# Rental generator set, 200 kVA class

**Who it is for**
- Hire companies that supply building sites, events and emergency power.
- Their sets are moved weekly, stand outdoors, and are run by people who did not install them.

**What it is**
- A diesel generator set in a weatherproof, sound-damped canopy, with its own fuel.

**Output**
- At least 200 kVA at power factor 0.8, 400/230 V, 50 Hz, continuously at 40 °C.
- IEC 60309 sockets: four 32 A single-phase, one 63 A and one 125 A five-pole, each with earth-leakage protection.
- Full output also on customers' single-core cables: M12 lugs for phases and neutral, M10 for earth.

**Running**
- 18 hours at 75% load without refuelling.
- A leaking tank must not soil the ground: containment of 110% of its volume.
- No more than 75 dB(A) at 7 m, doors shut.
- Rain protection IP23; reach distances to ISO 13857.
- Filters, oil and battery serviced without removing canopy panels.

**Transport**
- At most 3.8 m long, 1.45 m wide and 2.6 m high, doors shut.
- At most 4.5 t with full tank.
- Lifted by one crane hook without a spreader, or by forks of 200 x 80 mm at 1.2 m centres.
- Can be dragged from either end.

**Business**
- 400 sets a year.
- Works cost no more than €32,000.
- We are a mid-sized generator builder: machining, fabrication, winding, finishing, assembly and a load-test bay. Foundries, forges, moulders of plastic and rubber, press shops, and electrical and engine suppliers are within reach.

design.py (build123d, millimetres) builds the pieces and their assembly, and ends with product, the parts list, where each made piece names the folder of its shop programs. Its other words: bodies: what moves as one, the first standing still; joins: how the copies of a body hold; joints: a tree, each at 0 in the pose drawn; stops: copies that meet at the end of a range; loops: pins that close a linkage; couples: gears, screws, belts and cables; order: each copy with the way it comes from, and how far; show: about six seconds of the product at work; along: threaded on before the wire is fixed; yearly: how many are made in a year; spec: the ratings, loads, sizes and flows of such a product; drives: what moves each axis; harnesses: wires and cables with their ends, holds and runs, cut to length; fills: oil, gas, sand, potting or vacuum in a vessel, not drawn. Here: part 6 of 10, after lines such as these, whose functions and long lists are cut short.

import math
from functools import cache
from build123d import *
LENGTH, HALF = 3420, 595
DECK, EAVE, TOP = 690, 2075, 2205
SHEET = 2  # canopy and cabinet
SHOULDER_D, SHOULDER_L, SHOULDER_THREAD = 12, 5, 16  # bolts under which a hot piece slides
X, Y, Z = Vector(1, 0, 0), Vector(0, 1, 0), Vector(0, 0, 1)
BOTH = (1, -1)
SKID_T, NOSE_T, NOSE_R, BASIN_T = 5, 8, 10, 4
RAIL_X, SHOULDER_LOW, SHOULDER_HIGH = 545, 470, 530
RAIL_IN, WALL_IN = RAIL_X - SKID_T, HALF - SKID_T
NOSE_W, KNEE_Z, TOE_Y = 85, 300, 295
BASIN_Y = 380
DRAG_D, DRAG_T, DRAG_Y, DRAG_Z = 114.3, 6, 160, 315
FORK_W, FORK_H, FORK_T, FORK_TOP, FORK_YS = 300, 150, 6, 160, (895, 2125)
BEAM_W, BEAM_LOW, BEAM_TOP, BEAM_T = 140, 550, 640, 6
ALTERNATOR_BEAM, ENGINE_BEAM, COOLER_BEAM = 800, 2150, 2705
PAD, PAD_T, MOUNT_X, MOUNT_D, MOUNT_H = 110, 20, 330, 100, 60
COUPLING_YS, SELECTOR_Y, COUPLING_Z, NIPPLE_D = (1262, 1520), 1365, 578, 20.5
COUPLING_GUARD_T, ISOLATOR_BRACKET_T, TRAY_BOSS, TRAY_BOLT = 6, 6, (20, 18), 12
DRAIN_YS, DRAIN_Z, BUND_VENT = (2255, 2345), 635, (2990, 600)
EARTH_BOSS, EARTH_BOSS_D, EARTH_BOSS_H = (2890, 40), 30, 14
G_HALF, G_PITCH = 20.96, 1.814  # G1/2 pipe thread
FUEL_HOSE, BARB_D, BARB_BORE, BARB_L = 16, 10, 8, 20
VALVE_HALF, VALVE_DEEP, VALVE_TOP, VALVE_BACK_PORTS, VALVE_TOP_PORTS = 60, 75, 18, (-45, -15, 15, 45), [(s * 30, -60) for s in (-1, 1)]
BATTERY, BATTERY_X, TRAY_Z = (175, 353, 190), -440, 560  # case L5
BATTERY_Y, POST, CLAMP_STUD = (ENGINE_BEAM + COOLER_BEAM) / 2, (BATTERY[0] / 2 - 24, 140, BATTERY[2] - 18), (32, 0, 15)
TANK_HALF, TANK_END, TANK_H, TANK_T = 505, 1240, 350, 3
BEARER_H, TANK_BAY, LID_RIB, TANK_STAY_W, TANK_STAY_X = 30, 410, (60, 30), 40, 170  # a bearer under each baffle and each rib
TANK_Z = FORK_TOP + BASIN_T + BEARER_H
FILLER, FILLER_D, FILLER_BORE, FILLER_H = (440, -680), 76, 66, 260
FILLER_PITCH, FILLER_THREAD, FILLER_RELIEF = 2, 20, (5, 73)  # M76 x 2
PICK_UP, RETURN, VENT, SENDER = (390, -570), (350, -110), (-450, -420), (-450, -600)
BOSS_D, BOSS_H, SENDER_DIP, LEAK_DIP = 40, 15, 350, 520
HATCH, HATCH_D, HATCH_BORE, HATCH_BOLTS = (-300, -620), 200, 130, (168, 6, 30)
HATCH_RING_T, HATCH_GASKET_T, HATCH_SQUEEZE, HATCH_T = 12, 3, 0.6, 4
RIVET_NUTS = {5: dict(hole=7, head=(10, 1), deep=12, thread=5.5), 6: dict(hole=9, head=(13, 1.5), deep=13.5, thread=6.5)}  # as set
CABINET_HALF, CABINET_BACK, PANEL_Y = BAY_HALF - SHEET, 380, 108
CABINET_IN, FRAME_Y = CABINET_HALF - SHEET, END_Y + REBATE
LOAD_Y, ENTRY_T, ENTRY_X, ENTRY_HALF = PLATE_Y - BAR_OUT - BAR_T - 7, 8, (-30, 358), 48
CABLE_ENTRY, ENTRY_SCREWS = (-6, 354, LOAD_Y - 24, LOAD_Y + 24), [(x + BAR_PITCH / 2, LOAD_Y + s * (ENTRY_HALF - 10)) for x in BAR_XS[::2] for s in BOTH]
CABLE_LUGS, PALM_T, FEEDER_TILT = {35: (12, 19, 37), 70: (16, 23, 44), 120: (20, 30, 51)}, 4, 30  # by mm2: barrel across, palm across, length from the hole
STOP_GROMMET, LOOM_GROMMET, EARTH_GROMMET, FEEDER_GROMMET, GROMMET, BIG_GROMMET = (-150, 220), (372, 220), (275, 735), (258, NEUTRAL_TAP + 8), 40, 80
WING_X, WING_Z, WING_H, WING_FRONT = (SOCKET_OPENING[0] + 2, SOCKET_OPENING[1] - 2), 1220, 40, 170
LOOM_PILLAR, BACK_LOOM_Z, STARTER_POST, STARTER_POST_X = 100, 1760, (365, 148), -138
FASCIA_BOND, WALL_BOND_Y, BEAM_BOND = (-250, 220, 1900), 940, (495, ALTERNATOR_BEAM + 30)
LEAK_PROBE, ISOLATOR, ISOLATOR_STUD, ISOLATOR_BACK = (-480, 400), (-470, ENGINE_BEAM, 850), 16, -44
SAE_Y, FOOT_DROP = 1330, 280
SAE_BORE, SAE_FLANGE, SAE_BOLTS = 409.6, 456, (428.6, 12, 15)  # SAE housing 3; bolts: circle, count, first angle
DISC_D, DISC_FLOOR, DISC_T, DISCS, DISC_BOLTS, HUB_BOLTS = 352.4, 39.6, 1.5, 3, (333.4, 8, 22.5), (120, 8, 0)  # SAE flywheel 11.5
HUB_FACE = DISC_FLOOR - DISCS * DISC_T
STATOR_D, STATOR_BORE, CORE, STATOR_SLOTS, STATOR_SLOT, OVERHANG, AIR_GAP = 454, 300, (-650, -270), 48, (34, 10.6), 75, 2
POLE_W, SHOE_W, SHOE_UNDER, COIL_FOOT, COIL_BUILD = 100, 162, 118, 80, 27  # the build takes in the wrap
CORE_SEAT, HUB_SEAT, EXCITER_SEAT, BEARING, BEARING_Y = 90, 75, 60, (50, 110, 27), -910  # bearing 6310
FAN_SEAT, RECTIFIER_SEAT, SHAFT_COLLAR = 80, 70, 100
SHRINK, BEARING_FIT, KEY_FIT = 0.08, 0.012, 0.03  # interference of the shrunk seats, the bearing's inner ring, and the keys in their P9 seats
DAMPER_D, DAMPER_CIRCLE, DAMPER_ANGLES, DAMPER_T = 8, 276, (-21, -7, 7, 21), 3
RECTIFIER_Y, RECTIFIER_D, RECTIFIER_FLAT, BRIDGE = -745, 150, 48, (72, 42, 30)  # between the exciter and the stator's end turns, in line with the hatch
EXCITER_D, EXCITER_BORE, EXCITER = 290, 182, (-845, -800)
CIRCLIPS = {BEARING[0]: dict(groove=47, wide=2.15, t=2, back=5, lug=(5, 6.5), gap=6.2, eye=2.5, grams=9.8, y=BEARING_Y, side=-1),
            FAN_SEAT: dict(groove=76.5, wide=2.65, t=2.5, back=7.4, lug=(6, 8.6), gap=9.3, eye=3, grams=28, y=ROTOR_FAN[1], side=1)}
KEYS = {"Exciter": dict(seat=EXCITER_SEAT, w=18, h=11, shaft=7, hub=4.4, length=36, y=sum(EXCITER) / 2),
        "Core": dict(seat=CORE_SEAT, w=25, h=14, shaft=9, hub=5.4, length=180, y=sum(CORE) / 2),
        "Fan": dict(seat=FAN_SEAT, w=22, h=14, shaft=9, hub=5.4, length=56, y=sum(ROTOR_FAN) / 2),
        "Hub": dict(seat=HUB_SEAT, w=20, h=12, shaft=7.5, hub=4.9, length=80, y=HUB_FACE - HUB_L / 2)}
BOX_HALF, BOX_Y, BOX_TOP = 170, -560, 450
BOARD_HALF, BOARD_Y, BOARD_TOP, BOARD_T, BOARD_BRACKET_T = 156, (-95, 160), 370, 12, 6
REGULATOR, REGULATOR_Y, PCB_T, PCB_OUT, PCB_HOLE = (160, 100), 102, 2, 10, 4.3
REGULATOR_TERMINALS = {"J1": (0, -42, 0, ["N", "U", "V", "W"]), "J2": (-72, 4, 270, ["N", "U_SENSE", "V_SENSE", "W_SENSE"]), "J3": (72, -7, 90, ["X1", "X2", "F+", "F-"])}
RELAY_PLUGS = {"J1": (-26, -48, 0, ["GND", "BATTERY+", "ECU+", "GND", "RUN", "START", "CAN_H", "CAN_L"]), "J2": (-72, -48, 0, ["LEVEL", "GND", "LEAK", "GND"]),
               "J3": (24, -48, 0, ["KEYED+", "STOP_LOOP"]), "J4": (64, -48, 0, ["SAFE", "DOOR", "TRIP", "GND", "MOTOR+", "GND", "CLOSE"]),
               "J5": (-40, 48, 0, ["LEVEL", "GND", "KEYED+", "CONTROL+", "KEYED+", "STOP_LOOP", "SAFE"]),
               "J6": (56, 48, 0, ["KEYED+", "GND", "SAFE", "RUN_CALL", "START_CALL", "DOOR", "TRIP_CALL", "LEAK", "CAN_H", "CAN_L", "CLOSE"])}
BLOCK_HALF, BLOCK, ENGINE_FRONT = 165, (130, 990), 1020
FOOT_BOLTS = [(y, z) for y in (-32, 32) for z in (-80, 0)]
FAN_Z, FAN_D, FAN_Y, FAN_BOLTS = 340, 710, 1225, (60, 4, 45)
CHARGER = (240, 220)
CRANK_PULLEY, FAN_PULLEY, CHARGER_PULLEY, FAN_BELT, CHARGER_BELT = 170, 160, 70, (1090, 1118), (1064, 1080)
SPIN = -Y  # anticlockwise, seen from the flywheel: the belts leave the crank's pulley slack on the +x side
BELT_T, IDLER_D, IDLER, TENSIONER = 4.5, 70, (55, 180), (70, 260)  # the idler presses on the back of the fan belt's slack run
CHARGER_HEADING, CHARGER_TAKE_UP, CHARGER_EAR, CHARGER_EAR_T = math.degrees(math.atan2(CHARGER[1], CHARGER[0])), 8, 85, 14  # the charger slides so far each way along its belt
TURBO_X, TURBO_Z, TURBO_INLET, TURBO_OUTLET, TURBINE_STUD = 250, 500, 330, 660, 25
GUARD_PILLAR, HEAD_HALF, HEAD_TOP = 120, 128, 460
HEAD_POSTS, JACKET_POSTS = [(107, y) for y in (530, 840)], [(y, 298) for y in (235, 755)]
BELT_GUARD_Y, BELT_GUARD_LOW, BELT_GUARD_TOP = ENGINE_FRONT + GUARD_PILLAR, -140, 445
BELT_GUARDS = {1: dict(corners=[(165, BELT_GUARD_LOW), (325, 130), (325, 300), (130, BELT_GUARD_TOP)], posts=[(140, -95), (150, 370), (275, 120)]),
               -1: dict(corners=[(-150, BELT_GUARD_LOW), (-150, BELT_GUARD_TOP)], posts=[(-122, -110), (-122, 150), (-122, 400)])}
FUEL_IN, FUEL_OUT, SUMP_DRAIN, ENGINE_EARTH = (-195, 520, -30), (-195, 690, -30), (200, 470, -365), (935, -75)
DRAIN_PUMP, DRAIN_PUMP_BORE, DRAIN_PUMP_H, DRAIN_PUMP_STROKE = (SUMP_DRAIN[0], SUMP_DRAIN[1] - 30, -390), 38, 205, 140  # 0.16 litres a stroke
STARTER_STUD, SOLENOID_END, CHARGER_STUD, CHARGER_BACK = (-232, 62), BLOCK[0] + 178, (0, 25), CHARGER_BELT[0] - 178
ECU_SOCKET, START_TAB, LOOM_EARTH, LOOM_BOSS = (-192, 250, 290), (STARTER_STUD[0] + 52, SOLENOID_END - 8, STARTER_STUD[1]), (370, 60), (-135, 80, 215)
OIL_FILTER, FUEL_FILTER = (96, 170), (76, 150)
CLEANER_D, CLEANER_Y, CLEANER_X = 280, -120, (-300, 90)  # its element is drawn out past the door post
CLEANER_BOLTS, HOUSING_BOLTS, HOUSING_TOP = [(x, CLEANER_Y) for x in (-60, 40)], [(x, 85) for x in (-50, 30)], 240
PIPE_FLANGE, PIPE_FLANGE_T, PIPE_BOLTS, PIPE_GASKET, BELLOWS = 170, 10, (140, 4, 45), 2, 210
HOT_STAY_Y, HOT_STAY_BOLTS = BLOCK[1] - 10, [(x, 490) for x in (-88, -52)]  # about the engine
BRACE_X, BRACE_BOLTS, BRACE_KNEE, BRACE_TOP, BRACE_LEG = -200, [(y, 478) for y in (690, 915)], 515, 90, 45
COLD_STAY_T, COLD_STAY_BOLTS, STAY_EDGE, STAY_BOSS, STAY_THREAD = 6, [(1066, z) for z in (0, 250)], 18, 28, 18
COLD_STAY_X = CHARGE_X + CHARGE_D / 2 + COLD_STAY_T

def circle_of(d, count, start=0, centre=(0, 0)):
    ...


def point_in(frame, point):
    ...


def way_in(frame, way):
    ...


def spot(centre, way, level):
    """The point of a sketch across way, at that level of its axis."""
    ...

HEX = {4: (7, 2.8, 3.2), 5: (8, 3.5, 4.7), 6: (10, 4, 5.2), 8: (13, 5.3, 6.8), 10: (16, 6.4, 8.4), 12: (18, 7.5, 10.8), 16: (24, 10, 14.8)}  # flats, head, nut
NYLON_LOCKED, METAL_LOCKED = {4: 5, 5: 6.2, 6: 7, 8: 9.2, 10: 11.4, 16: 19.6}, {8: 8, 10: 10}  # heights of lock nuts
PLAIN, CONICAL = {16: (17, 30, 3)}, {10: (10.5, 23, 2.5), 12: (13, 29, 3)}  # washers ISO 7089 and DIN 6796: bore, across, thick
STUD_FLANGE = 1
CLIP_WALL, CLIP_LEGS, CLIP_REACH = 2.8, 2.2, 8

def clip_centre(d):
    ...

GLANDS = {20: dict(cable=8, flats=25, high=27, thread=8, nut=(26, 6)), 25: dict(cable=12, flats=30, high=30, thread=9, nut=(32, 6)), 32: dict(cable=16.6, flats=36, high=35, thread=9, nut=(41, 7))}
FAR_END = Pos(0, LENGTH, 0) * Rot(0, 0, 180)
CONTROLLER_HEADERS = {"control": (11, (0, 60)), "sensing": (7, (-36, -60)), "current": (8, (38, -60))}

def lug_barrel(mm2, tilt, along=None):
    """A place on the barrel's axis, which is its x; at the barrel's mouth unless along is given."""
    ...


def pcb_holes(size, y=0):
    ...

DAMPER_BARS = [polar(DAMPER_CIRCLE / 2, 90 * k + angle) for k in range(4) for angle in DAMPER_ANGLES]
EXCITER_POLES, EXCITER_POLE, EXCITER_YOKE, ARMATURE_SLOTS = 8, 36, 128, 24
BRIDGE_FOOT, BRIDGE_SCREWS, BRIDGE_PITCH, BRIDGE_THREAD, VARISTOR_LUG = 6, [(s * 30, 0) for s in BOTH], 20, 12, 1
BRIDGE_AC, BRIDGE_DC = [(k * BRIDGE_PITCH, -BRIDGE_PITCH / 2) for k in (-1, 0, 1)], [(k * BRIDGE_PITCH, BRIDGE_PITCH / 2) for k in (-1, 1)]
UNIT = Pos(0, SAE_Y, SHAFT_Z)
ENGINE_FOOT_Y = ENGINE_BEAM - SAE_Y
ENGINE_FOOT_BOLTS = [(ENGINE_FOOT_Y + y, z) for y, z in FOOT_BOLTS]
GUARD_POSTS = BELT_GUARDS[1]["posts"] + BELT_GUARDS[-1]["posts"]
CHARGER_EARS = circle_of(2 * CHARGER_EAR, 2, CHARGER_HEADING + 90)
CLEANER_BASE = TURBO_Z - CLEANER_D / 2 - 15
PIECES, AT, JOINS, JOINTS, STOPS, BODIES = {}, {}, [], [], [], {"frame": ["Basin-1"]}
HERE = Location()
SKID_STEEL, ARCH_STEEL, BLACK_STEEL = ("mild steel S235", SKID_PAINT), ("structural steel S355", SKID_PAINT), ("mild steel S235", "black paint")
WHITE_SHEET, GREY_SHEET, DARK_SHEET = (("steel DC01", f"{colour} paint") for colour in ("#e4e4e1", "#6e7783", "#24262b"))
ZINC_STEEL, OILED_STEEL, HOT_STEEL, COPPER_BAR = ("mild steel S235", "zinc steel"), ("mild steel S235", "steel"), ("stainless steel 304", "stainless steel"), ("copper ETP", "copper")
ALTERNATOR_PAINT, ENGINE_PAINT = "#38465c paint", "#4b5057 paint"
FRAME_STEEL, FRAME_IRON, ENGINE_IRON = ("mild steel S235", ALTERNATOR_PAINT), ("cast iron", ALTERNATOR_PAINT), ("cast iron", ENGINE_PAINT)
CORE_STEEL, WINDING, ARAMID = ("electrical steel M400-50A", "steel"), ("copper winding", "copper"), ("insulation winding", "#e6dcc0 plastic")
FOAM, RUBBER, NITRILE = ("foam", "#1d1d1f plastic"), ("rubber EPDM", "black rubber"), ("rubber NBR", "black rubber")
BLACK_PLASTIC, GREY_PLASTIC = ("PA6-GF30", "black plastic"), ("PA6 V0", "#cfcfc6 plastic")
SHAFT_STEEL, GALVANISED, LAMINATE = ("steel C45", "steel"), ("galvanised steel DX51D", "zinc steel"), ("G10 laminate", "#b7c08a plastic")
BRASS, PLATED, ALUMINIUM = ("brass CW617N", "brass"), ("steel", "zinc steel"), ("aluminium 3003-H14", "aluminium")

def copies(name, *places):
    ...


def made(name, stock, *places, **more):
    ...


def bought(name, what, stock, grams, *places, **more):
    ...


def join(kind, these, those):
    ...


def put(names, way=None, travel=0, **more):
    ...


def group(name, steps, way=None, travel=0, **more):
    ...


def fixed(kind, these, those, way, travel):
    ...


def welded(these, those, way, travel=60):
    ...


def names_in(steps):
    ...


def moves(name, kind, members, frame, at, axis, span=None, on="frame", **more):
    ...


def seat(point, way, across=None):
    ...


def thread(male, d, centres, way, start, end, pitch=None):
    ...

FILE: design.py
def stud(d, start, end, pitch=None):
    return thread(True, d, [(0, 0)], Z, start, end, pitch)


def tapped(d, centres, way, start, end, pitch=None):
    return thread(False, d, centres, way, start, end, pitch)


def standard(name, what, reach, **more):
    PIECES[name] = {"bought": what, **more}
    return name, reach


def bolt(d, length):
    return standard(f"Bolt M{d}x{length}", f"ISO4017 M{d}x{length}", length + 2)


def screw(d, length):
    return standard(f"Screw M{d}x{length}", f"ISO7380 M{d}x{length}", length + 2, finish="zinc steel")


def nut(d, reach=14):
    return standard(f"Nut M{d}", f"ISO4032 M{d}", reach)


def lock_nut(d, reach=14):
    return standard(f"Lock nut M{d}", f"{'ISO7040' if d > 4 else 'ISO10511'} M{d}", reach)

def metal_lock_nut(d, reach=14):
    return standard(f"Metal lock nut M{d}", f"all-metal prevailing-torque nut M{d}, stainless A2", reach, material="stainless steel 304", finish="stainless steel", grams={8: 5.3, 10: 10.5}[d],
                    threads=tapped(d, [(0, 0)], Z, 0, METAL_LOCKED[d]))


def flange_bolt(length, d=8):
    return standard(f"Flange bolt M{d}x{length}", f"hex flange bolt M{d} x {length}, class 8.8, zinc plated, DIN 6921", length + 2, material="steel, class 8.8", finish="zinc steel",
                    grams=round((9 + 0.4 * length) * (d / 8) ** 2, 1), threads=stud(d, 0, -length))


FLANGE_NUT = standard("Flange nut", "serrated flange nut M8, class 8, zinc plated, DIN 6923", 16, material="steel, class 8", finish="zinc steel", grams=7.9, threads=tapped(8, [(0, 0)], Z, 0, 8))
SHOULDER_BOLT = standard("Shoulder bolt", f"stainless flanged step bolt M8, step {SHOULDER_D} x {SHOULDER_L}, thread {SHOULDER_THREAD} long", SHOULDER_L + SHOULDER_THREAD + 1, material="stainless steel 304",
                         finish="stainless steel", grams=20, threads=stud(8, -SHOULDER_L, -SHOULDER_L - SHOULDER_THREAD))
BLIND_RIVET = standard("Blind rivet", "stainless steel blind rivet 4.8 x 10, dome, black, grip 4 to 6", 16, material="stainless steel 304", finish="blackened steel", grams=2.3, set=True)
CLINCH_NUT = standard("Clinch nut", "self-clinching nut M8 for sheet from 1.4 mm", 4, material="steel", finish="zinc steel", grams=3.7, threads=tapped(8, [(0, 0)], Z, -1.4, 5.5))
BACK_NUT = standard("Back nut", "back nut G1/2", 46, material="brass CW617N", finish="brass", grams=18, threads=tapped(G_HALF, [(0, 0)], Z, 0, 7, G_PITCH))


def fasten(part, centres, way, level, frame=HERE, then=None):
    """Screws or nuts that bear at that level and face way. then(place) gives each one's further moves, where its way out is not straight."""
    name, reach = part
    places = [frame * seat(spot(c, way, level), way) for c in centres]
    names, out = copies(name, *places), way_in(frame, way)
    if not then:
        return put(names, out, reach)
    return [step for one, place in zip(names, places) for step in put([one], path=path_of(out * reach, *then(place.position)))]


def plain_washer(d):
    return standard(f"Washer M{d}", f"ISO7089 M{d}", PLAIN[d][2])


def washer_bolt(d, length, reach):
    """Its conical washer keeps a copper joint tight as it warms and cools."""
    return standard(f"Washer bolt M{d}x{length}", f"hex bolt M{d} x {length}, class 8.8, with a captive conical washer, zinc plated", reach, material="steel, class 8.8", finish="zinc steel",
                    grams=round((11 + 0.4 * length) * (d / 8) ** 2), threads=stud(d, 0, CONICAL[d][2] - length))


def washer_nut(d, reach):
    t = CONICAL[d][2]
    return standard(f"Washer nut M{d}", f"hex nut M{d}, class 8, with a captive conical washer, zinc plated", reach, material="steel, class 8", finish="zinc steel", grams={10: 17, 12: 28}[d],
                    threads=tapped(d, [(0, 0)], Z, t, t + HEX[d][2]))


def on_washers(washer, part, centres, way, level, frame=HERE, then=None):
    """As fasten, each on a washer, which is given by its name and thickness."""
    name, t = washer
    return fasten((name, part[1] + t), centres, way, level, frame, then) + fasten(part, centres, way, level + t * sum(way), frame, then)


def path_of(*legs):
    return [[round(v, 3) for v in leg] for leg in legs]


def away_from(frame, axis, by):
    """For fasten: straight away from an axis of frame."""
    along = way_in(frame, axis)
    return lambda place: [along.cross(place - frame.position).cross(along).normalized() * by]


def inboard(place):
    return [X * -math.copysign(50, place.X)]


def clinch_nuts(host, centres, way, level, frame=HERE, then=None):
    steps = fasten(CLINCH_NUT, centres, way, level, frame, then)
    join("press", names_in(steps), host)
    return steps


def rivet_nuts(d, host, centres, way, level, frame, in_sheet=False):
    size = RIVET_NUTS[d]
    name, what = (f"Sheet rivet nut M{d}", f"blind rivet nut M{d}, flat head, sheet 0.5-3, steel") if in_sheet else (f"Rivet nut M{d}", f"rivet nut M{d} for a plastic wall of 4 mm, as set")
    part = standard(name, what, 16, material="zinc steel", finish="zinc steel", grams=d - (3 if in_sheet else 2.5), threads=tapped(d, [(0, 0)], Z, size["thread"] - size["deep"], -size["deep"]))
    steps = fasten(part, centres, way, level, frame)
    join("crimp", names_in(steps), host)  # the neck is upset into a collar behind the wall
    return steps


def clip_place(d, under, along, up):
    """Where the stud of a P-clip stands, to the right of a hose or cable that passes over this point of a face."""
    return Plane(under, x_dir=along.cross(up), z_dir=up).location * Pos(-clip_centre(d)[0], 0, 0)


def weld_studs(host, *places):
    stud_at = lambda place: bought("Weld stud", "flanged welding stud M6, 16 long", ("steel", "copper"), 3.8, place, threads=stud(6, 2, 16))
    return [step for place in places for step in welded(stud_at(place), host, way_in(place, Z), 30)]


def clinch_studs(host, *places):
    stud_at = lambda place: bought("Clinch stud", "flush-head self-clinching stud M6, 18 long", PLATED, 3.6, place, threads=stud(6, 0, 16))
    return [step for place in places for step in fixed("press", stud_at(place), host, way_in(place, -Z), 22)]


def p_clip(row, d, place, fastener):
    clip = bought(f"P-clip {d}", f"rubber-lined steel P-clip for {d} mm, hole 6.4", ("steel and rubber", "black rubber"), 5 + d // 2, place)
    HOLDS.setdefault(row, []).append(hold(clip_centre(d), Y, place, by=clip[0]))
    return put(clip, way_in(place, Z), fastener[1]) + fasten(fastener, [(0, 0)], Z, CLIP_LEGS, place)


def p_clips(row, d, *places, level=STUD_FLANGE, reach=30):
    """Puts them on their studs, and adds their holds to that row of HOLDS."""
    return [step for place in places for step in p_clip(row, d, place * Pos(0, 0, level), lock_nut(6, reach))]


def clip_on_pillar(row, d, place):
    pillar = bought("Loom pillar", f"hexagon standoff M6 x {LOOM_PILLAR}, stud 10 long", PLATED, 66, place, threads=stud(6, 0, -10) + tapped(6, [(0, 0)], Z, LOOM_PILLAR, LOOM_PILLAR - 15))
    return put(pillar, way_in(place, Z), 220) + p_clip(row, d, place * Pos(0, 0, LOOM_PILLAR), (screw(6, 16)[0], 120))


def glands(row, size, *places):
    high, steps = GLANDS[size]["high"], []
    for place in places:
        gland = bought(f"Gland M{size}", f"nylon cable gland M{size} x 1.5, IP68, drawn tight", GREY_PLASTIC, size, place, threads=stud(size, 0, -GLANDS[size]["thread"], 1.5))
        lock = bought(f"Gland nut M{size}", f"nylon back nut M{size} x 1.5", GREY_PLASTIC, size // 6, place, threads=tapped(size, [(0, 0)], Z, -SHEET, -SHEET - GLANDS[size]["nut"][1], 1.5))
        steps += put(gland, way_in(place, Z), 20) + put(lock, way_in(place, -Z), 12)
        HOLDS.setdefault(row, []).append(hold((0, 0, 0.78 * high), Z, place, by=gland[0]))
    return steps


def grommet(hole, host, place):
    return fixed("snap", bought(f"Grommet {hole}", f"open rubber grommet for a hole of {hole} in 2 mm sheet", RUBBER, hole // 6, place, flexible=True), host, way_in(place, Z), 20)


def earth_stud(key, host, place, studs=weld_studs, level=STUD_FLANGE):
    """A stud and its nut. BONDS keeps a function for the ring on it."""
    steps = studs(host, place)
    BONDS[key] = lambda out: ring_on(steps[0]["put"][0], 6, point_in(place, Z * level), out, way_in(place, Z))
    return steps + fasten(lock_nut(6, 30), [(0, 0)], Z, level, place)


EARTH_BOSSES = {"electrode": seat((HALF, *EARTH_BOSS), X), "deck": seat((55, 335, DECK), Z), "alternator beam": seat((120, ALTERNATOR_BEAM - BEAM_W / 2, 590), -Y),
                "engine beam": seat((60, ENGINE_BEAM + 30, BEAM_TOP), Z), "alternator": seat((250, ALTERNATOR_BEAM - 75, 770), -Y),
                "cabinet": seat((-55, CABINET_BACK - SHEET, 735), -Y)}


def earth_boss(name, host):
    return welded(made("Earth boss", SKID_STEEL, EARTH_BOSSES[name]), host, way_in(EARTH_BOSSES[name], Z))


def lug(key, mm2, on, d, fastener, centre, way, level, out, frame=HERE, tilt=0, lift=24):
    """A cable lug, with its bolt or nut if nothing else goes under that. The end of its cable is kept in LUGS."""
    place = frame * seat(spot(centre, way, level), way, Vector(out))
    name, what = f"Cable lug {mm2} M{d}" + " angled" * bool(tilt), f"tinned copper tube lug for {mm2} mm2 and a stud of {d}" + f", angled {tilt} degrees" * bool(tilt)
    copy = bought(name, what, ("copper", "tin"), round(0.45 * mm2), place)
    LUGS[key] = end_on(on, f"ring M{d}", (0, 0, 0), X, place * lug_barrel(mm2, tilt), drawn=copy[0])
    return put(copy, way_in(place, Z), lift) + (fasten(fastener, [(0, 0)], Z, PALM_T, place) if fastener else [])


def boss_lug(name, out):
    place = EARTH_BOSSES[name]
    return lug(name, 70, f"Earth boss-{list(EARTH_BOSSES).index(name) + 1}", 10, bolt(10, 16), (0, 0), Z, EARTH_BOSS_H, way_in(place.inverse(), out), place)


# A harness has ends, holds, and runs between them.

HARNESSES, BONDS, HOLDS, LUGS = [], {}, {}, {}
BRANCH_MM2 = {32: 6, 63: 16, 125: 35}
COLOURS = {"N": "blue", "U": "brown", "V": "black", "W": "grey", "L1": "brown", "L2": "black", "L3": "grey", "PE": "green-yellow", "N>PE": "green-yellow", "GND": "black", "CAN_H": "yellow", "CAN_L": "green"}
TERMINAL = {"ring": 11, "spade": 12, "ferrule": 5, "solder": 1, "Deutsch": 26, "pluggable": 10}  # from its seat to where the wire is free


def figures(vector):
    return [round(v, 3) + 0.0 for v in vector]


def end_on(copy, by, at, out, frame=HERE, **more):
    return {"on": copy, "by": by, "at": figures(point_in(frame, at)), "out": figures(way_in(frame, out)), **more}


def ring_on(copy, d, at, out, up, frame=HERE):
    return end_on(copy, f"ring M{d}", at, Vector(out).normalized(), frame, row=figures(way_in(frame, up)))


def row_on(copy, by, at, out, row, frame, **more):
    return end_on(copy, by, at, out, frame, row=figures(way_in(frame, row)), **more)


def on_regulator(reference):
    x, y, turn, _ = REGULATOR_TERMINALS[reference]
    return {**end_on("Voltage regulator-1", "ferrule", (0, -5, PCB_T + 4), -Y, AT["Voltage regulator"][0] * Pos(x, y) * Rot(0, 0, turn)), "ref": reference}


def on_relay_board(reference, **more):
    return {**end_on("Relay board-1", "pluggable", (*RELAY_PLUGS[reference][:2], PCB_T + 12), Z, AT["Relay board"][0]), "ref": reference, **more}


def on_controller(name):
    poles, centre = CONTROLLER_HEADERS[name]
    return row_on("Controller-1", f"pluggable 5.08 {poles}", (*centre, -67), -Z, X, AT["Controller"][0])


def hold(at, along, frame=HERE, **more):
    return {**more, "at": figures(point_in(frame, at)), "along": figures(way_in(frame, along))}


def filleted(corners, radius):
    """The length of a way of straights and bends, and the start, middle and end of each bend."""
    legs = [b - a for a, b in zip(corners, corners[1:])]
    turns = [0, *(math.radians(a.get_angle(b)) for a, b in zip(legs, legs[1:])), 0]
    room = [leg.length / (math.tan(a / 2) + math.tan(b / 2) + 1e-9) for leg, a, b in zip(legs, turns, turns[1:])]
    length, points = sum(leg.length for leg in legs), []
    for k, (corner, turn) in enumerate(zip(corners[1:], turns[1:])):
        if turn > 1e-3:
            r, back, on = min(radius, room[k], room[k + 1]), -legs[k].normalized(), legs[k + 1].normalized()
            setback = r * math.tan(turn / 2)
            length -= 2 * setback - r * turn
            points += [corner + back * setback, corner + (back + on).normalized() * (r / math.cos(turn / 2) - r), corner + on * setback]
    apart = lambda point, before: min((point - other).length for other in (before, corners[0], corners[-1])) > max(3, radius / 8)
    return [math.ceil(length), *(figures(point) for point, before in zip(points, corners[:1] + points) if apart(point, before))]


def stretch(first, between, last, radius):
    """From one end or hold to the next. between has corners; a number at either end of it is a corner so far straight out of that end or hold."""
    corners, tails = [Vector(item) for item in between if not isinstance(item, (int, float))], []
    for stop, item, toward in ((first, between[:1], [*corners, Vector(last["at"])][0]), (last, between[1:][-1:], [Vector(first["at"]), *corners][-1])):
        at, way = Vector(stop["at"]), Vector(stop.get("out") or stop["along"])
        if "out" in stop:
            at += way * (0 if "drawn" in stop else TERMINAL.get(stop["by"].split()[0], 0))
        elif way.dot(toward - at) < 0:
            way = -way
        tails.append([at, *(at + way * n for n in item if isinstance(n, (int, float)))])
    return filleted([*tails[0], *corners, *reversed(tails[1])], radius)


def run(stops, radius, *way, **more):
    via, between = [way[0]], []
    for item in way[1:]:
        if isinstance(item, str):
            via, between = [*via, *stretch(stops[via[-1]], between, stops[item], radius), item], []
        else:
            between.append(item)
    return {"via": via, **more}


def harness(name, after, stops, runs, **conductors):
    """after: the steps that it follows."""
    on_board = lambda stop: {"board": stop["on"], **{word: value for word, value in stop.items() if word not in ("on", "by", "at")}}
    ends = {key: on_board(stop) if "ref" in stop else stop for key, stop in stops.items() if "out" in stop}
    HARNESSES.append({"name": name, "after": after[-1]["put"][-1], "ends": ends, "holds": {key: stop for key, stop in stops.items() if key not in ends}, "runs": runs, **conductors})


def lead(name, after, radius, way, laid={}, **conductors):
    """A harness of one run, from end a to end b."""
    keys = ["a", *(f"hold {k}" if isinstance(item, dict) else item for k, item in enumerate(way[1:-1])), "b"]
    stops = {key: item for key, item in zip(keys, way) if isinstance(item, dict)}
    harness(name, after, stops, [run(stops, radius, *keys, **laid)], **conductors)


def colour_of(net):
    return COLOURS.get(net, "red" if net.endswith("+") else "white")


def wire(name, after, net, mm2, amps, *way):
    """One silicone-insulated core, bent by hand along its way."""
    lead(name, after, 12 + 6 * math.sqrt(mm2), way, {"dressed": True}, wires=[[net, "a.1", "b.1", f"{mm2} mm2 {colour_of(net)} silicone", *[amps] * (amps > 0)]])


def loom(name, after, stops, radius, ways, wires, **laid):
    """wires: net, from, to, mm2 and amps."""
    harness(name, after, stops, [run(stops, radius, *way, **laid) for way in ways], wires=[[net, a, b, f"{mm2} mm2 {colour_of(net)}" + " silicone" * (mm2 > 4), amps] for net, a, b, mm2, amps in wires])


def from_relay_board(reference, *pins):
    """For each pin of the plug in turn: where its wire goes, mm2 and amps."""
    return [(net, f"{reference}.{k + 1}", *pin) for k, (net, pin) in enumerate(zip(RELAY_PLUGS[reference][3], pins))]


TANK = Pos(0, LENGTH / 2, TANK_Z)
TANK_TOP = TANK * Pos(0, 0, TANK_H + TANK_T)
TANK_LID_Z = TANK_TOP.position.Z
FUEL_CLIPS = [clip_place(FUEL_HOSE, (x, y, TANK_LID_Z), along, Z) for x, y, along in ((60, SELECTOR_Y + VALVE_BACK_PORTS[1], X), (-225, 1620, -Y), (60, SELECTOR_Y + VALVE_BACK_PORTS[2], -X), (-175, 1780, Y))]
DRAIN_CLIP, SENDER_CLIP = clip_place(FUEL_HOSE, (215, ENGINE_BEAM, BEAM_TOP), Y, Z), clip_place(6, (SENDER[0], ALTERNATOR_BEAM, BEAM_TOP), Y, Z)
GUSSET_CLIP = clip_place(8, (240, ENGINE_BEAM - 66, 870), Z, -Y)
CHARGER_CLIPS = [clip_place(8, (x, ENGINE_BEAM - BEAM_W / 2, 585), -X, -Y) for x in (160, -60, -300)]
LOOM_CLIPS = [clip_place(12, (-BOX_HALF, SAE_Y + BOX_Y + s * 130, 1290), Y, -X) for s in (-1, 1)]
BAFFLE_CLIPS = [clip_place(8, (-CABINET_HALF, 470, z), Z, X) for z in (1400, 1100, 800)]
SOCKET_CLIPS = [clip_place(14, (x + s * SHEET, 200, WING_Z), Z * s, X * s) for x, s in zip(WING_X, BOTH)]
WALL_CLIPS = [clip_place(d, (CABINET_IN, LOOM_GROMMET[1], z), -Z, -X) for d, z in ((13, 1680), (13, 1420), (12, 1200))]
BACK_CLIP, BACK_PILLAR = (clip_place(d, (x, CABINET_BACK - SHEET, BACK_LOOM_Z), X, -Y) for d, x in ((8, 60), (13, 250)))


def tank():
    trough = made("Tank trough", SKID_STEEL, TANK)
    ends = made("Tank end", SKID_STEEL, *(TANK * Pos(0, s * (TANK_END - 8), 0) for s in BOTH))
    lid = made("Tank lid", SKID_STEEL, TANK * Pos(0, 0, TANK_H))
    neck = made("Filler neck", SKID_STEEL, TANK_TOP * Pos(*FILLER), threads=stud(FILLER_D, FILLER_H - FILLER_THREAD, FILLER_H, FILLER_PITCH))
    bosses = made("Pipe boss", SKID_STEEL, *(TANK_TOP * Pos(*p) for p in (PICK_UP, RETURN, VENT, SENDER)), threads=tapped(G_HALF, [(0, 0)], Z, 0, BOSS_H, G_PITCH))
    baffles = made("Tank baffle", OILED_STEEL, *(TANK * Pos(0, s * TANK_BAY, 0) for s in BOTH))
    bays = [TANK * Pos(0, k * TANK_BAY, 0) for k in (-2, 0, 2)]
    steps = put(trough) + welded(baffles + ends, trough, Z, 360)
    ribs = made("Lid rib", OILED_STEEL, *(bay * Pos(0, 0, TANK_H) for bay in bays))
    for rib, bay in zip(ribs, bays):
        stays = made("Tank stay", OILED_STEEL, *(bay * Rot(0, 0, turn) * Pos(TANK_STAY_X, 0, 0) for turn in (0, 180)))
        steps += welded(stays, trough, Z, 360) + welded([rib], stays, Z)
    steps += welded(lid, trough + ends + ribs, Z)
    return steps + welded(neck + bosses + made("Hatch ring", SKID_STEEL, TANK_TOP * Pos(*HATCH)), lid, Z) + weld_studs(lid, *FUEL_CLIPS)


def tank_hatch():
    ring = TANK_TOP * Pos(*HATCH, HATCH_RING_T)
    cover = ring * Pos(0, 0, HATCH_GASKET_T - HATCH_SQUEEZE)
    return (put(made("Hatch gasket", NITRILE, ring), Z, 150) + put(made("Hatch cover", SKID_STEEL, cover), Z, 150)
            + fasten(screw(6, 16), circle_of(*HATCH_BOLTS), Z, HATCH_T, cover))


def skid():
    basin = made("Basin", SKID_STEEL, Pos(0, LENGTH / 2, FORK_TOP))
    forks = made("Fork tube", SKID_STEEL, *(Pos(0, y, FORK_TOP - FORK_H / 2) for y in FORK_YS))
    right, left = made("Side member right", SKID_STEEL, HERE), made("Side member left", SKID_STEEL, HERE)
    bars = made("Drag bar", SKID_STEEL, *(end * Pos(0, DRAG_Y, DRAG_Z) for end in (HERE, FAR_END)))
    bearers = made("Tank bearer", SKID_STEEL, *(TANK * Pos(0, k * TANK_BAY, -BEARER_H) for k in range(-2, 3)))
    steps = put(basin) + welded(forks, basin, -Z) + welded(bearers, basin, Z, 560) + group("tank", tank(), Z, 540)
    join("weld", ["Tank trough-1"], bearers)  # at both ends of each bearer, while the skid's sides are open
    steps += welded(right, basin + forks, X, 120) + welded(bars, right, -X, 120) + welded(left, basin + forks + bars, -X, 120)
    for s, side in ((1, right), (-1, left)):
        steps += welded(made("Fork collar", SKID_STEEL, *(Pos(s * HALF, y, 0) * Rot(0, 0, 90 - 90 * s) for y in FORK_YS)), side, X * s)
    for end, name, sides in ((HERE, "Front deck", (right, left)), (FAR_END, "Rear deck", (left, right))):
        noses = made("Nose plate", SKID_STEEL, *(end * Pos(s * (HALF - NOSE_W / 2), 0, 0) for s in BOTH))
        for nose, side in zip(noses, sides):
            steps += welded([nose], side, way_in(end, -Y), 320)
        steps += welded(made(name, SKID_STEEL, end * Pos(0, 0, DECK)), noses + basin, Z)
    steps += welded(made("Coupling guard", SKID_STEEL, Pos(0, COUPLING_YS[1] - 52, 0)), right, X, 80)
    steps += earth_boss("electrode", right) + earth_boss("deck", ["Front deck-1"])
    steps += welded(copies("Pipe boss", Pos(*LEAK_PROBE, DECK)), ["Front deck-1"], Z) + welded(copies("Pipe boss", seat((0, LENGTH - BASIN_Y, FORK_TOP + 30), Y)), basin, Y, 40)
    beams = made("Cross beam", SKID_STEEL, *(Pos(0, y, BEAM_TOP) for y in (ALTERNATOR_BEAM, ENGINE_BEAM, COOLER_BEAM)))
    steps += welded(beams, right + left, Z, 160) + weld_studs(beams[:1], SENDER_CLIP) + weld_studs(beams[1:2], DRAIN_CLIP, *CHARGER_CLIPS)
    steps += earth_boss("alternator beam", beams[:1]) + earth_boss("engine beam", beams[1:2]) + welded(made("Isolator bracket", SKID_STEEL, Pos(*ISOLATOR[:2], BEAM_TOP)), beams[1:2], Z)
    for beam, place in zip(beams, AT["Cross beam"]):
        steps += welded(made("Mount pad", SKID_STEEL, *(place * Pos(s * MOUNT_X, 0, 0) for s in BOTH)), [beam], Z)
    for s in BOTH:
        steps += earth_stud(f"beam {s}", beams[:1], Pos(s * BEAM_BOND[0], BEAM_BOND[1], BEAM_TOP))
    tray = made("Battery tray", SKID_STEEL, Pos(BATTERY_X, BATTERY_Y, TRAY_Z))
    bosses = made("Tray boss", SKID_STEEL, *(Pos(BATTERY_X, BATTERY_Y + s * (BATTERY[1] / 2 + TRAY_BOLT), TRAY_Z + 4) for s in BOTH))
    return steps + welded(tray, beams[1:], Z, 140) + welded(bosses, tray, Z, 140)


def skid_fittings():
    short, long = stud(G_HALF, 0, -13, G_PITCH), stud(G_HALF, 0, -20, G_PITCH)
    boss = lambda place: TANK_TOP * Pos(*place, BOSS_H)
    rail = lambda y, z: seat((RAIL_X, y, z), X)
    steps = put(bought("Dip tube", "fuel dip tube G1/2, hose 10", BRASS, 220, boss(PICK_UP), boss(RETURN), threads=short)
                + bought("Tank vent", "tank breather G1/2 on a stand pipe", PLATED, 380, boss(VENT), threads=short)
                + bought("Level sender", f"fuel level sender G1/2, {SENDER_DIP} long, 10 to 180 ohm", ALUMINIUM, 260, boss(SENDER), threads=short), Z, 360)
    steps += put(bought("Leak switch", f"bund leak switch G1/2, {LEAK_DIP} long, 12 V", ALUMINIUM, 300, Pos(*LEAK_PROBE, DECK + BOSS_H) * Rot(0, 0, 180), threads=short), Z, 540)
    steps += put(bought("Filler cap", "fuel filler cap M76 x 2", BLACK_PLASTIC, 130, TANK_TOP * Pos(*FILLER, FILLER_H), threads=tapped(FILLER_D, [(0, 0)], Z, -18, 0, FILLER_PITCH)), Z, 25)
    steps += put(bought("Drain plug", "screw plug DIN910 G1/2", PLATED, 70, AT["Pipe boss"][-1] * Pos(0, 0, BOSS_H), threads=stud(G_HALF, 0, -14, G_PITCH)), Y, 20) + tank_hatch()
    couplings = bought("Fuel coupling", "fuel quick coupling, bulkhead G1/2, hose 10", PLATED, 180, *(rail(y, COUPLING_Z) for y in COUPLING_YS), threads=long)
    steps += put(couplings + bought("Drain outlet", "plugged drain outlet, bulkhead G1/2, hose 10", ("steel", "blackened steel"), 150, *(rail(y, DRAIN_Z) for y in DRAIN_YS), threads=long), X, 110)
    steps += fasten(BACK_NUT, [(y, COUPLING_Z) for y in COUPLING_YS] + [(y, DRAIN_Z) for y in DRAIN_YS], -X, RAIL_IN)
    for coupling, place in zip(couplings, AT["Fuel coupling"]):
        steps += fixed("press", bought("Coupling cap", "dust cap for a quick coupling", NITRILE, 90, place), [coupling], X, 50)
    valve, place = "six-port fuel selector valve, hose 10", rail(SELECTOR_Y, COUPLING_Z)
    body, lever = bought("Selector body", valve, BRASS, 900, place, threads=stud(G_HALF, -SKID_T, 10, G_PITCH)), bought("Selector lever", valve, ("steel", "blackened steel"), 90, place)
    moves("fuel selector", "hinge", lever, place, (0, 0, 0), Z, (0, 90), holds_by=body + lever)
    steps += put(body, -X, 20) + fasten((BACK_NUT[0], 70), [(SELECTOR_Y, COUPLING_Z)], X, RAIL_X) + put(lever, X, 80)
    steps += fixed("glue", made("Data plate", ("aluminium 5052-H32", "#dcdcdc paint"), Pos(RAIL_X, 257, 609)), ["Side member right-1"], X, 60)
    steps += fasten(bolt(10, 12), [(0, 0)], Z, EARTH_BOSS_H, EARTH_BOSSES["electrode"]) + boss_lug("deck", X) + boss_lug("alternator beam", X) + boss_lug("engine beam", Vector(4, 3, 0))
    steps += put(made("Entry plate", LAMINATE, Pos(0, 0, DECK)), Z, 30) + fasten(screw(5, 16), ENTRY_SCREWS, Z, DECK + ENTRY_T)
    steps += fixed("glue", made("Cable flap", NITRILE, Pos(0, 0, DECK + ENTRY_T)), ["Entry plate-1"], Z, 30) + p_clips("hoses", FUEL_HOSE, *FUEL_CLIPS, DRAIN_CLIP) + p_clips("charger", 8, *CHARGER_CLIPS)
    mount = "captive rubber mount with snubber, 400 kg, 114 x 60 as loaded, M16, two studs 45 mm"
    for place in AT["Mount pad"][:4]:
        low = place * Pos(0, 0, PAD_T)
        steps += put(bought("Mount cup", mount, PLATED, 1200, low, threads=stud(16, 0, -45)) + bought("Mount plate", mount, PLATED, 600, low * Pos(0, 0, MOUNT_H), threads=stud(16, 0, 45))
                     + bought("Mount rubber", mount, ("rubber NR", "black rubber"), 320, low), Z, 50)
    tray = Pos(BATTERY_X, BATTERY_Y, TRAY_Z + 4)
    steps += put(bought("Battery", "lead-acid starter battery 12 V 110 Ah, case L5", ("PP", "black plastic"), 25000, tray), Z, 140)  # changed by tilting it out of the left rear door
    for turn in (0, 180):
        place = tray * Rot(0, 0, turn) * Pos(0, BATTERY[1] / 2, 0)
        steps += put(made("Battery clamp", ZINC_STEEL, place), Z, 200) + fasten(flange_bolt(16), [(0, TRAY_BOLT)], Z, 22, place)
    return steps


ENGINE = "diesel engine, six cylinders, 6.8 L, turbocharged, 200 kW at 1500 rpm, 12 V, SAE 3 / 11.5"
FAN_AXIS, CHARGER_AXIS = UNIT * Pos(0, 0, FAN_Z), UNIT * Pos(CHARGER[0], 0, CHARGER[1])


def guard_pillars(centres, way, level, travel=220):
    return put(bought("Guard pillar", f"hexagon standoff M8 x {GUARD_PILLAR}, stud 12 long", PLATED, 135, *(UNIT * seat(spot(p, way, level), way) for p in centres),
                      threads=stud(8, 0, -12) + tapped(8, [(0, 0)], Z, GUARD_PILLAR, GUARD_PILLAR - 20)), way, travel)


def heat_guard():
    steps = guard_pillars(HEAD_POSTS, Z, HEAD_TOP, 160) + guard_pillars(JACKET_POSTS, X, HEAD_HALF) + put(made("Heat guard", HOT_STEEL, UNIT), path=path_of(Z * 25, X * 520))
    return steps + fasten((flange_bolt(16)[0], 60), HEAD_POSTS, Z, HEAD_TOP + GUARD_PILLAR + SHEET, UNIT) + fasten(flange_bolt(16), JACKET_POSTS, X, HEAD_HALF + GUARD_PILLAR + SHEET, UNIT)


def engine():
    part = lambda name, stock, kg, *places, **more: bought(name, ENGINE, stock, 1000 * kg, *(places or [UNIT]), **more)
    holes_in = tapped(10, circle_of(*SAE_BOLTS), Y, 0, 24) + tapped(8, HOUSING_BOLTS, Z, HOUSING_TOP, HOUSING_TOP - 20) + [t for s in BOTH for t in tapped(12, ENGINE_FOOT_BOLTS, X, s * BLOCK_HALF, s * (BLOCK_HALF - 26))]
    holes_in += tapped(8, GUARD_POSTS, Y, ENGINE_FRONT, ENGINE_FRONT - 14) + [t for s in BOTH for t in tapped(10, [ENGINE_EARTH], X, s * BLOCK_HALF, s * (BLOCK_HALF - 24))]
    holes_in += tapped(6, [LOOM_BOSS[:2]], Z, LOOM_BOSS[2], LOOM_BOSS[2] - 18) + tapped(8, [LOOM_EARTH], X, -BLOCK_HALF, 20 - BLOCK_HALF)
    holes_in += tapped(8, HEAD_POSTS, Z, HEAD_TOP, HEAD_TOP - 16) + tapped(8, JACKET_POSTS, X, HEAD_HALF, HEAD_HALF - 16) + tapped(6, [STARTER_POST], X, STARTER_POST_X, STARTER_POST_X + 14)
    holes_in += tapped(8, HOT_STAY_BOLTS, Y, HOT_STAY_Y, HOT_STAY_Y - 10) + tapped(10, BRACE_BOLTS, X, BRACE_X, BRACE_X + STAY_THREAD) + tapped(10, COLD_STAY_BOLTS, X, COLD_STAY_X, COLD_STAY_X + STAY_THREAD)
    turbine_studs = thread(True, 10, circle_of(*PIPE_BOLTS, (TURBO_X, TURBO_Z)), Y, TURBO_OUTLET, TURBO_OUTLET + TURBINE_STUD)
    steel, black = ("steel C45", "steel"), ("steel", "black paint")
    fan_pulley, charger_pulley = part("Fan pulley", steel, 7, FAN_AXIS, threads=tapped(8, circle_of(*FAN_BOLTS), Y, FAN_Y, FAN_Y - 20)), part("Charger pulley", steel, 1, CHARGER_AXIS)
    idler, pump, plunger = part("Idler pulley", steel, 0.5, UNIT * Pos(spot(IDLER, Y, 0))), part("Drain pump", BRASS, 1.4, UNIT * Pos(DRAIN_PUMP)), part("Drain plunger", BRASS, 0.4, UNIT * Pos(DRAIN_PUMP))
    steps = put(part("Engine block", ENGINE_IRON, 477, threads=holes_in) + part("Crankshaft", steel, 130, threads=tapped(10, circle_of(*DISC_BOLTS), Y, DISC_FLOOR, DISC_FLOOR + 22))
                + part("Sump", ("steel", ENGINE_PAINT), 16) + part("Rocker cover", ALUMINIUM, 6) + part("Exhaust manifold", ("cast iron", "#6b5247 paint"), 30, threads=turbine_studs) + part("Compressor", ALUMINIUM, 6.6)
                + part("Starter", black, 11, threads=thread(True, 10, [STARTER_STUD], Y, SOLENOID_END, SOLENOID_END + 20)) + part("Engine ECU", ALUMINIUM, 2)
                + part("Charger", ALUMINIUM, 6, CHARGER_AXIS, threads=thread(True, 8, [CHARGER_STUD], Y, CHARGER_BACK - 8, CHARGER_BACK - 24) + tapped(8, CHARGER_EARS, Y, ENGINE_FRONT, ENGINE_FRONT + CHARGER_EAR_T))
                + part("Injection pump", steel, 16.3) + part("Lift pump", ALUMINIUM, 1)
                + part("Oil filter", ("steel", "white paint"), 1.5, UNIT * Pos(BLOCK_HALF + 60, 580, 120)) + part("Fuel filter", ("steel", "white paint"), 1, *(UNIT * Pos(-BLOCK_HALF - 40, y, 290) for y in (500, 620)))
                + part("Water bowl", ("PC", "clear"), 0.1, AT["Fuel filter"][0] * Pos(0, 0, -FUEL_FILTER[1])) + part("Oil cooler", ALUMINIUM, 2) + part("Dipstick", ("steel", "#d9b421 paint"), 0.2)
                + part("Engine sensors", BLACK_PLASTIC, 0.6)
                + fan_pulley + charger_pulley + part("Fan belt", RUBBER, 0.2) + part("Charger belt", RUBBER, 0.1) + part("Belt tensioner", ALUMINIUM, 0.8) + idler
                + part("Starter relay", black, 0.3) + pump + plunger)
    steps += fasten(flange_bolt(30), CHARGER_EARS, -Y, ENGINE_FRONT - 14, CHARGER_AXIS, lambda at: [Z * math.copysign(20, at.Z - CHARGER_AXIS.position.Z), X * 250])
    moves("idler", "hinge", idler, UNIT, spot(IDLER, Y, FAN_BELT[0]), SPIN)
    moves("drain pump", "slide", plunger, UNIT, DRAIN_PUMP, Z, (0, DRAIN_PUMP_STROKE), holds_by="hand")
    for k, turn in enumerate((0, 180)):
        place = UNIT * Pos(0, ENGINE_FOOT_Y, 0) * Rot(0, 0, turn)
        foot = made("Engine foot", BLACK_STEEL, place)
        gussets = made("Foot gusset", BLACK_STEEL, *(place * Pos(BLOCK_HALF + 10, s * 62, 10 - FOOT_DROP) for s in BOTH))
        weldment = put(foot) + welded(gussets, foot, way_in(place, X), 220) + (weld_studs(gussets[1:], GUSSET_CLIP) if k == 0 else [])
        steps += group(f"engine foot {k + 1}", weldment, way_in(place, X), 200) + fasten(bolt(12, 30), FOOT_BOLTS, X, BLOCK_HALF + 10, place)
    steps += guard_pillars(GUARD_POSTS, Y, ENGINE_FRONT)
    for s, name, path in ((1, "Belt guard right", [X * 340]), (-1, "Belt guard left", [X * -35, Y * 65, X * -300])):
        steps += put(made(name, DARK_SHEET, UNIT), path=path_of(*path)) + fasten(flange_bolt(16), BELT_GUARDS[s]["posts"], Y, BELT_GUARD_Y + SHEET, UNIT)
    fan = put(bought("Fan", "pusher fan 710, nine blades, 6 kW", BLACK_PLASTIC, 5200, FAN_AXIS * Pos(0, FAN_Y, 0)), Y, 60) + fasten(flange_bolt(20), circle_of(*FAN_BOLTS), Y, FAN_Y + 5, FAN_AXIS)
    moves("fan", "hinge", fan_pulley + names_in(fan), FAN_AXIS, (0, FAN_BELT[0], 0), SPIN)
    moves("charger", "hinge", charger_pulley, CHARGER_AXIS, (0, CHARGER_BELT[0], 0), SPIN)
    bracket = made("Cleaner bracket", BLACK_STEEL, UNIT)
    stiffened = put(bracket) + welded(made("Cleaner gusset", BLACK_STEEL, *(UNIT * Pos(x, 0, 0) for x in (-35, 15))), bracket, -Z)
    steps += fan + group("cleaner bracket", stiffened, Z, 330) + fasten(flange_bolt(20), HOUSING_BOLTS, Z, HOUSING_TOP + 5, UNIT)
    base = CLEANER_BASE - TURBO_Z
    steps += put(bought("Air cleaner", "dry air cleaner 280, 15 m3/min", ("PP", "black plastic"), 5500, UNIT * Pos(0, CLEANER_Y, TURBO_Z), threads=tapped(8, [(x, 0) for x, _ in CLEANER_BOLTS], Z, base, base + 20)), Z, 260)
    return steps + fasten(flange_bolt(20), CLEANER_BOLTS, -Z, CLEANER_BASE - 5, UNIT)


def wound(names, core):
    join("glue", names, core)  # dipped in varnish and baked
    return put(names, in_place="wound")


def keyed(name, hub, way, travel, built=()):
    """The key goes into the shaft, then the hot hub over it. built: the steps that complete the hub first."""
    key = KEYS[name]
    w, h, length = key["w"], key["h"], key["length"]
    one = bought(f"{name} key", f"round-ended shaft key {w} wide, {h} high, {length} long, C45", SHAFT_STEEL, round(7.4e-3 * w * h * length), UNIT * Pos(0, key["y"], key["seat"] / 2 - key["shaft"]))
    join("press", one + hub, ["Shaft-1"])
    return put(one, Z, 30) + (group(f"{name.lower()} wheel", put(hub) + built, way, travel) if built else put(hub, way, travel))

def circlip(d, travel):
    size = CIRCLIPS[d]
    way, what = Y * size["side"], "shaft circlip DIN 471 {} x {t}, groove {groove} x {wide}".format(d, **size)
    return fixed("snap", bought(f"Circlip {d}", what, ("spring steel", "blackened spring steel"), size["grams"], UNIT * seat((0, size["y"], 0), way), flexible=True), ["Shaft-1"], way, travel)


SET_SCREW = standard("Set screw", "ISO4026 M6x8", 12)
RECTIFIER = UNIT * Rot(0, 45, 0)
BRIDGE_AT = RECTIFIER * Pos(0, RECTIFIER_Y, RECTIFIER_FLAT)


def rectifier():
    hub, out, top = made("Rectifier hub", ("aluminium 6061-T6", "aluminium"), RECTIFIER), way_in(RECTIFIER, Z), BRIDGE[2]
    steps = fixed("press", hub, ["Shaft-1"], -Y, 240) + fasten((SET_SCREW[0], 20), [(0, RECTIFIER_Y)], Z, (RECTIFIER_SEAT + SHRINK) / 2 + 8, RECTIFIER)
    steps += put(bought("Diode bridge", "three-phase diode bridge 80 A 1200 V, potted, insulated base 72 x 42, screw terminals", ("epoxy", "black plastic"), 165, BRIDGE_AT,
                        threads=tapped(5, BRIDGE_AC + BRIDGE_DC, Z, top, top - BRIDGE_THREAD)), out, 40)  # on heat-sink paste
    steps += fasten((screw(5, 16)[0], 45), BRIDGE_SCREWS, Z, BRIDGE_FOOT, BRIDGE_AT)
    steps += put(bought("Varistor", "varistor 20 mm 275 V with two lugs", ("epoxy", "#2d56a8 plastic"), 12, BRIDGE_AT * Pos(0, BRIDGE_PITCH / 2, top)), out, 30)
    return steps + fasten(screw(5, 10), BRIDGE_AC, Z, top, BRIDGE_AT) + fasten(screw(5, 10), BRIDGE_DC, Z, top + VARISTOR_LUG, BRIDGE_AT)


def rotor_wiring(after):
    """The exciter's three phases feed the bridge; the four field coils lie in series across its output."""
    start = EXCITER[1] + 22 - RECTIFIER_Y
    for k, (x, y) in enumerate(BRIDGE_AC):  # straight and taut, so that nothing flies out
        stops = {"a": end_on("Exciter winding-1", "lead", (x, start, BRIDGE[2] + 3), Y, BRIDGE_AT), "b": ring_on("Diode bridge-1", 5, (x, y, BRIDGE[2]), -Y, Z, BRIDGE_AT)}
        harness(f"Armature lead {k + 1}", after, stops, [{"via": ["a", y - TERMINAL["ring"] - start, "b"], "dressed": True}], wires=[[f"EXCITER_{k + 1}", "a.1", "b.1", "6 mm2 white silicone", 40]])
    coil = lambda k, x, z: end_on(f"Field coil-{k % 4 + 1}", "lead", (x, (CORE[0] - CORE[1]) / 2 - 6 - COIL_BUILD, z), -Y, FIELD_COILS[k % 4])
    for k, (s, net) in enumerate(((-1, "FIELD-"), (1, "FIELD+"))):
        way = [coil(k, -42 * s, 85), ring_on("Varistor-1", 5, (*BRIDGE_DC[k], BRIDGE[2] + VARISTOR_LUG), Y, Z, BRIDGE_AT)]
        lead(f"Field lead {k + 1}", after, 30, way, wires=[[net, "a.1", "b.1", f"6 mm2 {colour_of(net)} silicone", 49]])
    for k in (1, 2, 3):
        wire(f"Field link {k}", after, f"FIELD_{k}", 6, 49, coil(k, 30, 106), 16, 16, coil(k + 1, -30, 106))


FIELD_COILS = [UNIT * Pos(0, sum(CORE) / 2, 0) * Rot(0, 90 * k, 0) for k in range(4)]
EXCITER_COILS = [UNIT * Pos(0, sum(EXCITER) / 2, 0) * Rot(0, 360 * k / EXCITER_POLES, 0) for k in range(EXCITER_POLES)]


def rotor():
    shaft, core, middle = made("Shaft", SHAFT_STEEL, UNIT), made("Rotor core", CORE_STEEL, UNIT), sum(CORE) / 2
    armature, cage = made("Exciter rotor", CORE_STEEL, UNIT), ("aluminium 1350", "aluminium")
    bars = made("Damper bar", cage, *(UNIT * Pos(spot(p, Y, middle)) for p in DAMPER_BARS))
    steps = put(shaft) + keyed("Core", core, -Y, 660) + put(bars, -Y, 400)
    for y, way in ((CORE[0] - DAMPER_T, -Y), (CORE[1], Y)):
        steps += welded(made("Damper plate", cage, UNIT * Pos(0, y, 0)), bars, way, 320)
    wraps, coils = made("Pole wrap", ARAMID, *FIELD_COILS), made("Field coil", WINDING, *FIELD_COILS)
    steps += wound(wraps, core) + [step for coil, wrap in zip(coils, wraps) for step in wound([coil], [wrap])]
    for k, place in enumerate(FIELD_COILS):
        for s in BOTH:
            wedge = made("Coil wedge", ("aluminium 6061-T6", "aluminium"), place * Pos(0, s * (CORE[1] - CORE[0]) / 5, 0))
            steps += fixed("glue", wedge, [coils[k], coils[(k + 1) % 4]], Y * s, 620)  # varnished with the coils
    steps += rectifier() + keyed("Exciter", armature, -Y, 130) + wound(made("Exciter winding", WINDING, UNIT), armature)
    rotor_wiring(steps)
    fan = made("Rotor fan", ("aluminium A356", "aluminium"), UNIT)
    steps += keyed("Fan", fan, Y, 210, welded(made("Fan ring", ("aluminium 5052-H32", "aluminium"), UNIT), fan, -Y))
    steps += circlip(FAN_SEAT, 150)  # the aluminium hub loses its grip when hot
    steps += keyed("Hub", made("Coupling hub", SHAFT_STEEL, UNIT), Y, 110)
    for k in range(DISCS):
        steps += put(made("Coupling disc", ("spring steel", "steel"), UNIT * Pos(0, HUB_FACE + k * DISC_T, 0)), Y, 20)
    steps += put(made("Clamp ring", ZINC_STEEL, UNIT * Pos(0, DISC_FLOOR, 0)), Y, 20) + fasten(standard("Hub bolt", "ISO4017 M12x30", 32, material="steel, class 10.9"), circle_of(*HUB_BOLTS), Y, DISC_FLOOR + 6, UNIT)
    place = UNIT * seat((0, BEARING_Y, 0), Y)
    inner, outer = (copies(standard(name, "BEARING 6310", 0)[0], place) for name in ("Bearing inner", "Bearing outer"))
    join("press", inner, shaft)
    clip = circlip(BEARING[0], 15)
    moves("crank", "hinge", ["Crankshaft-1", *names_in(steps + clip), *inner], UNIT, (0, 0, 0), SPIN)
    return steps + put(inner + outer, -Y, 40) + clip


BOX = UNIT * Pos(0, BOX_Y, 0)
REGULATOR_AT = BOX * Pos(0, REGULATOR_Y, BOARD_TOP)


def circuit_board(name, size, place, high=PCB_OUT):
    """On four pillars that stand on what lies at place."""
    return put(made(name, ("FR4", "green plastic"), place * Pos(0, 0, high)), way_in(place, Z), 30) + fasten((screw(4, 8)[0], 30), pcb_holes(size), Z, high + PCB_T, place)
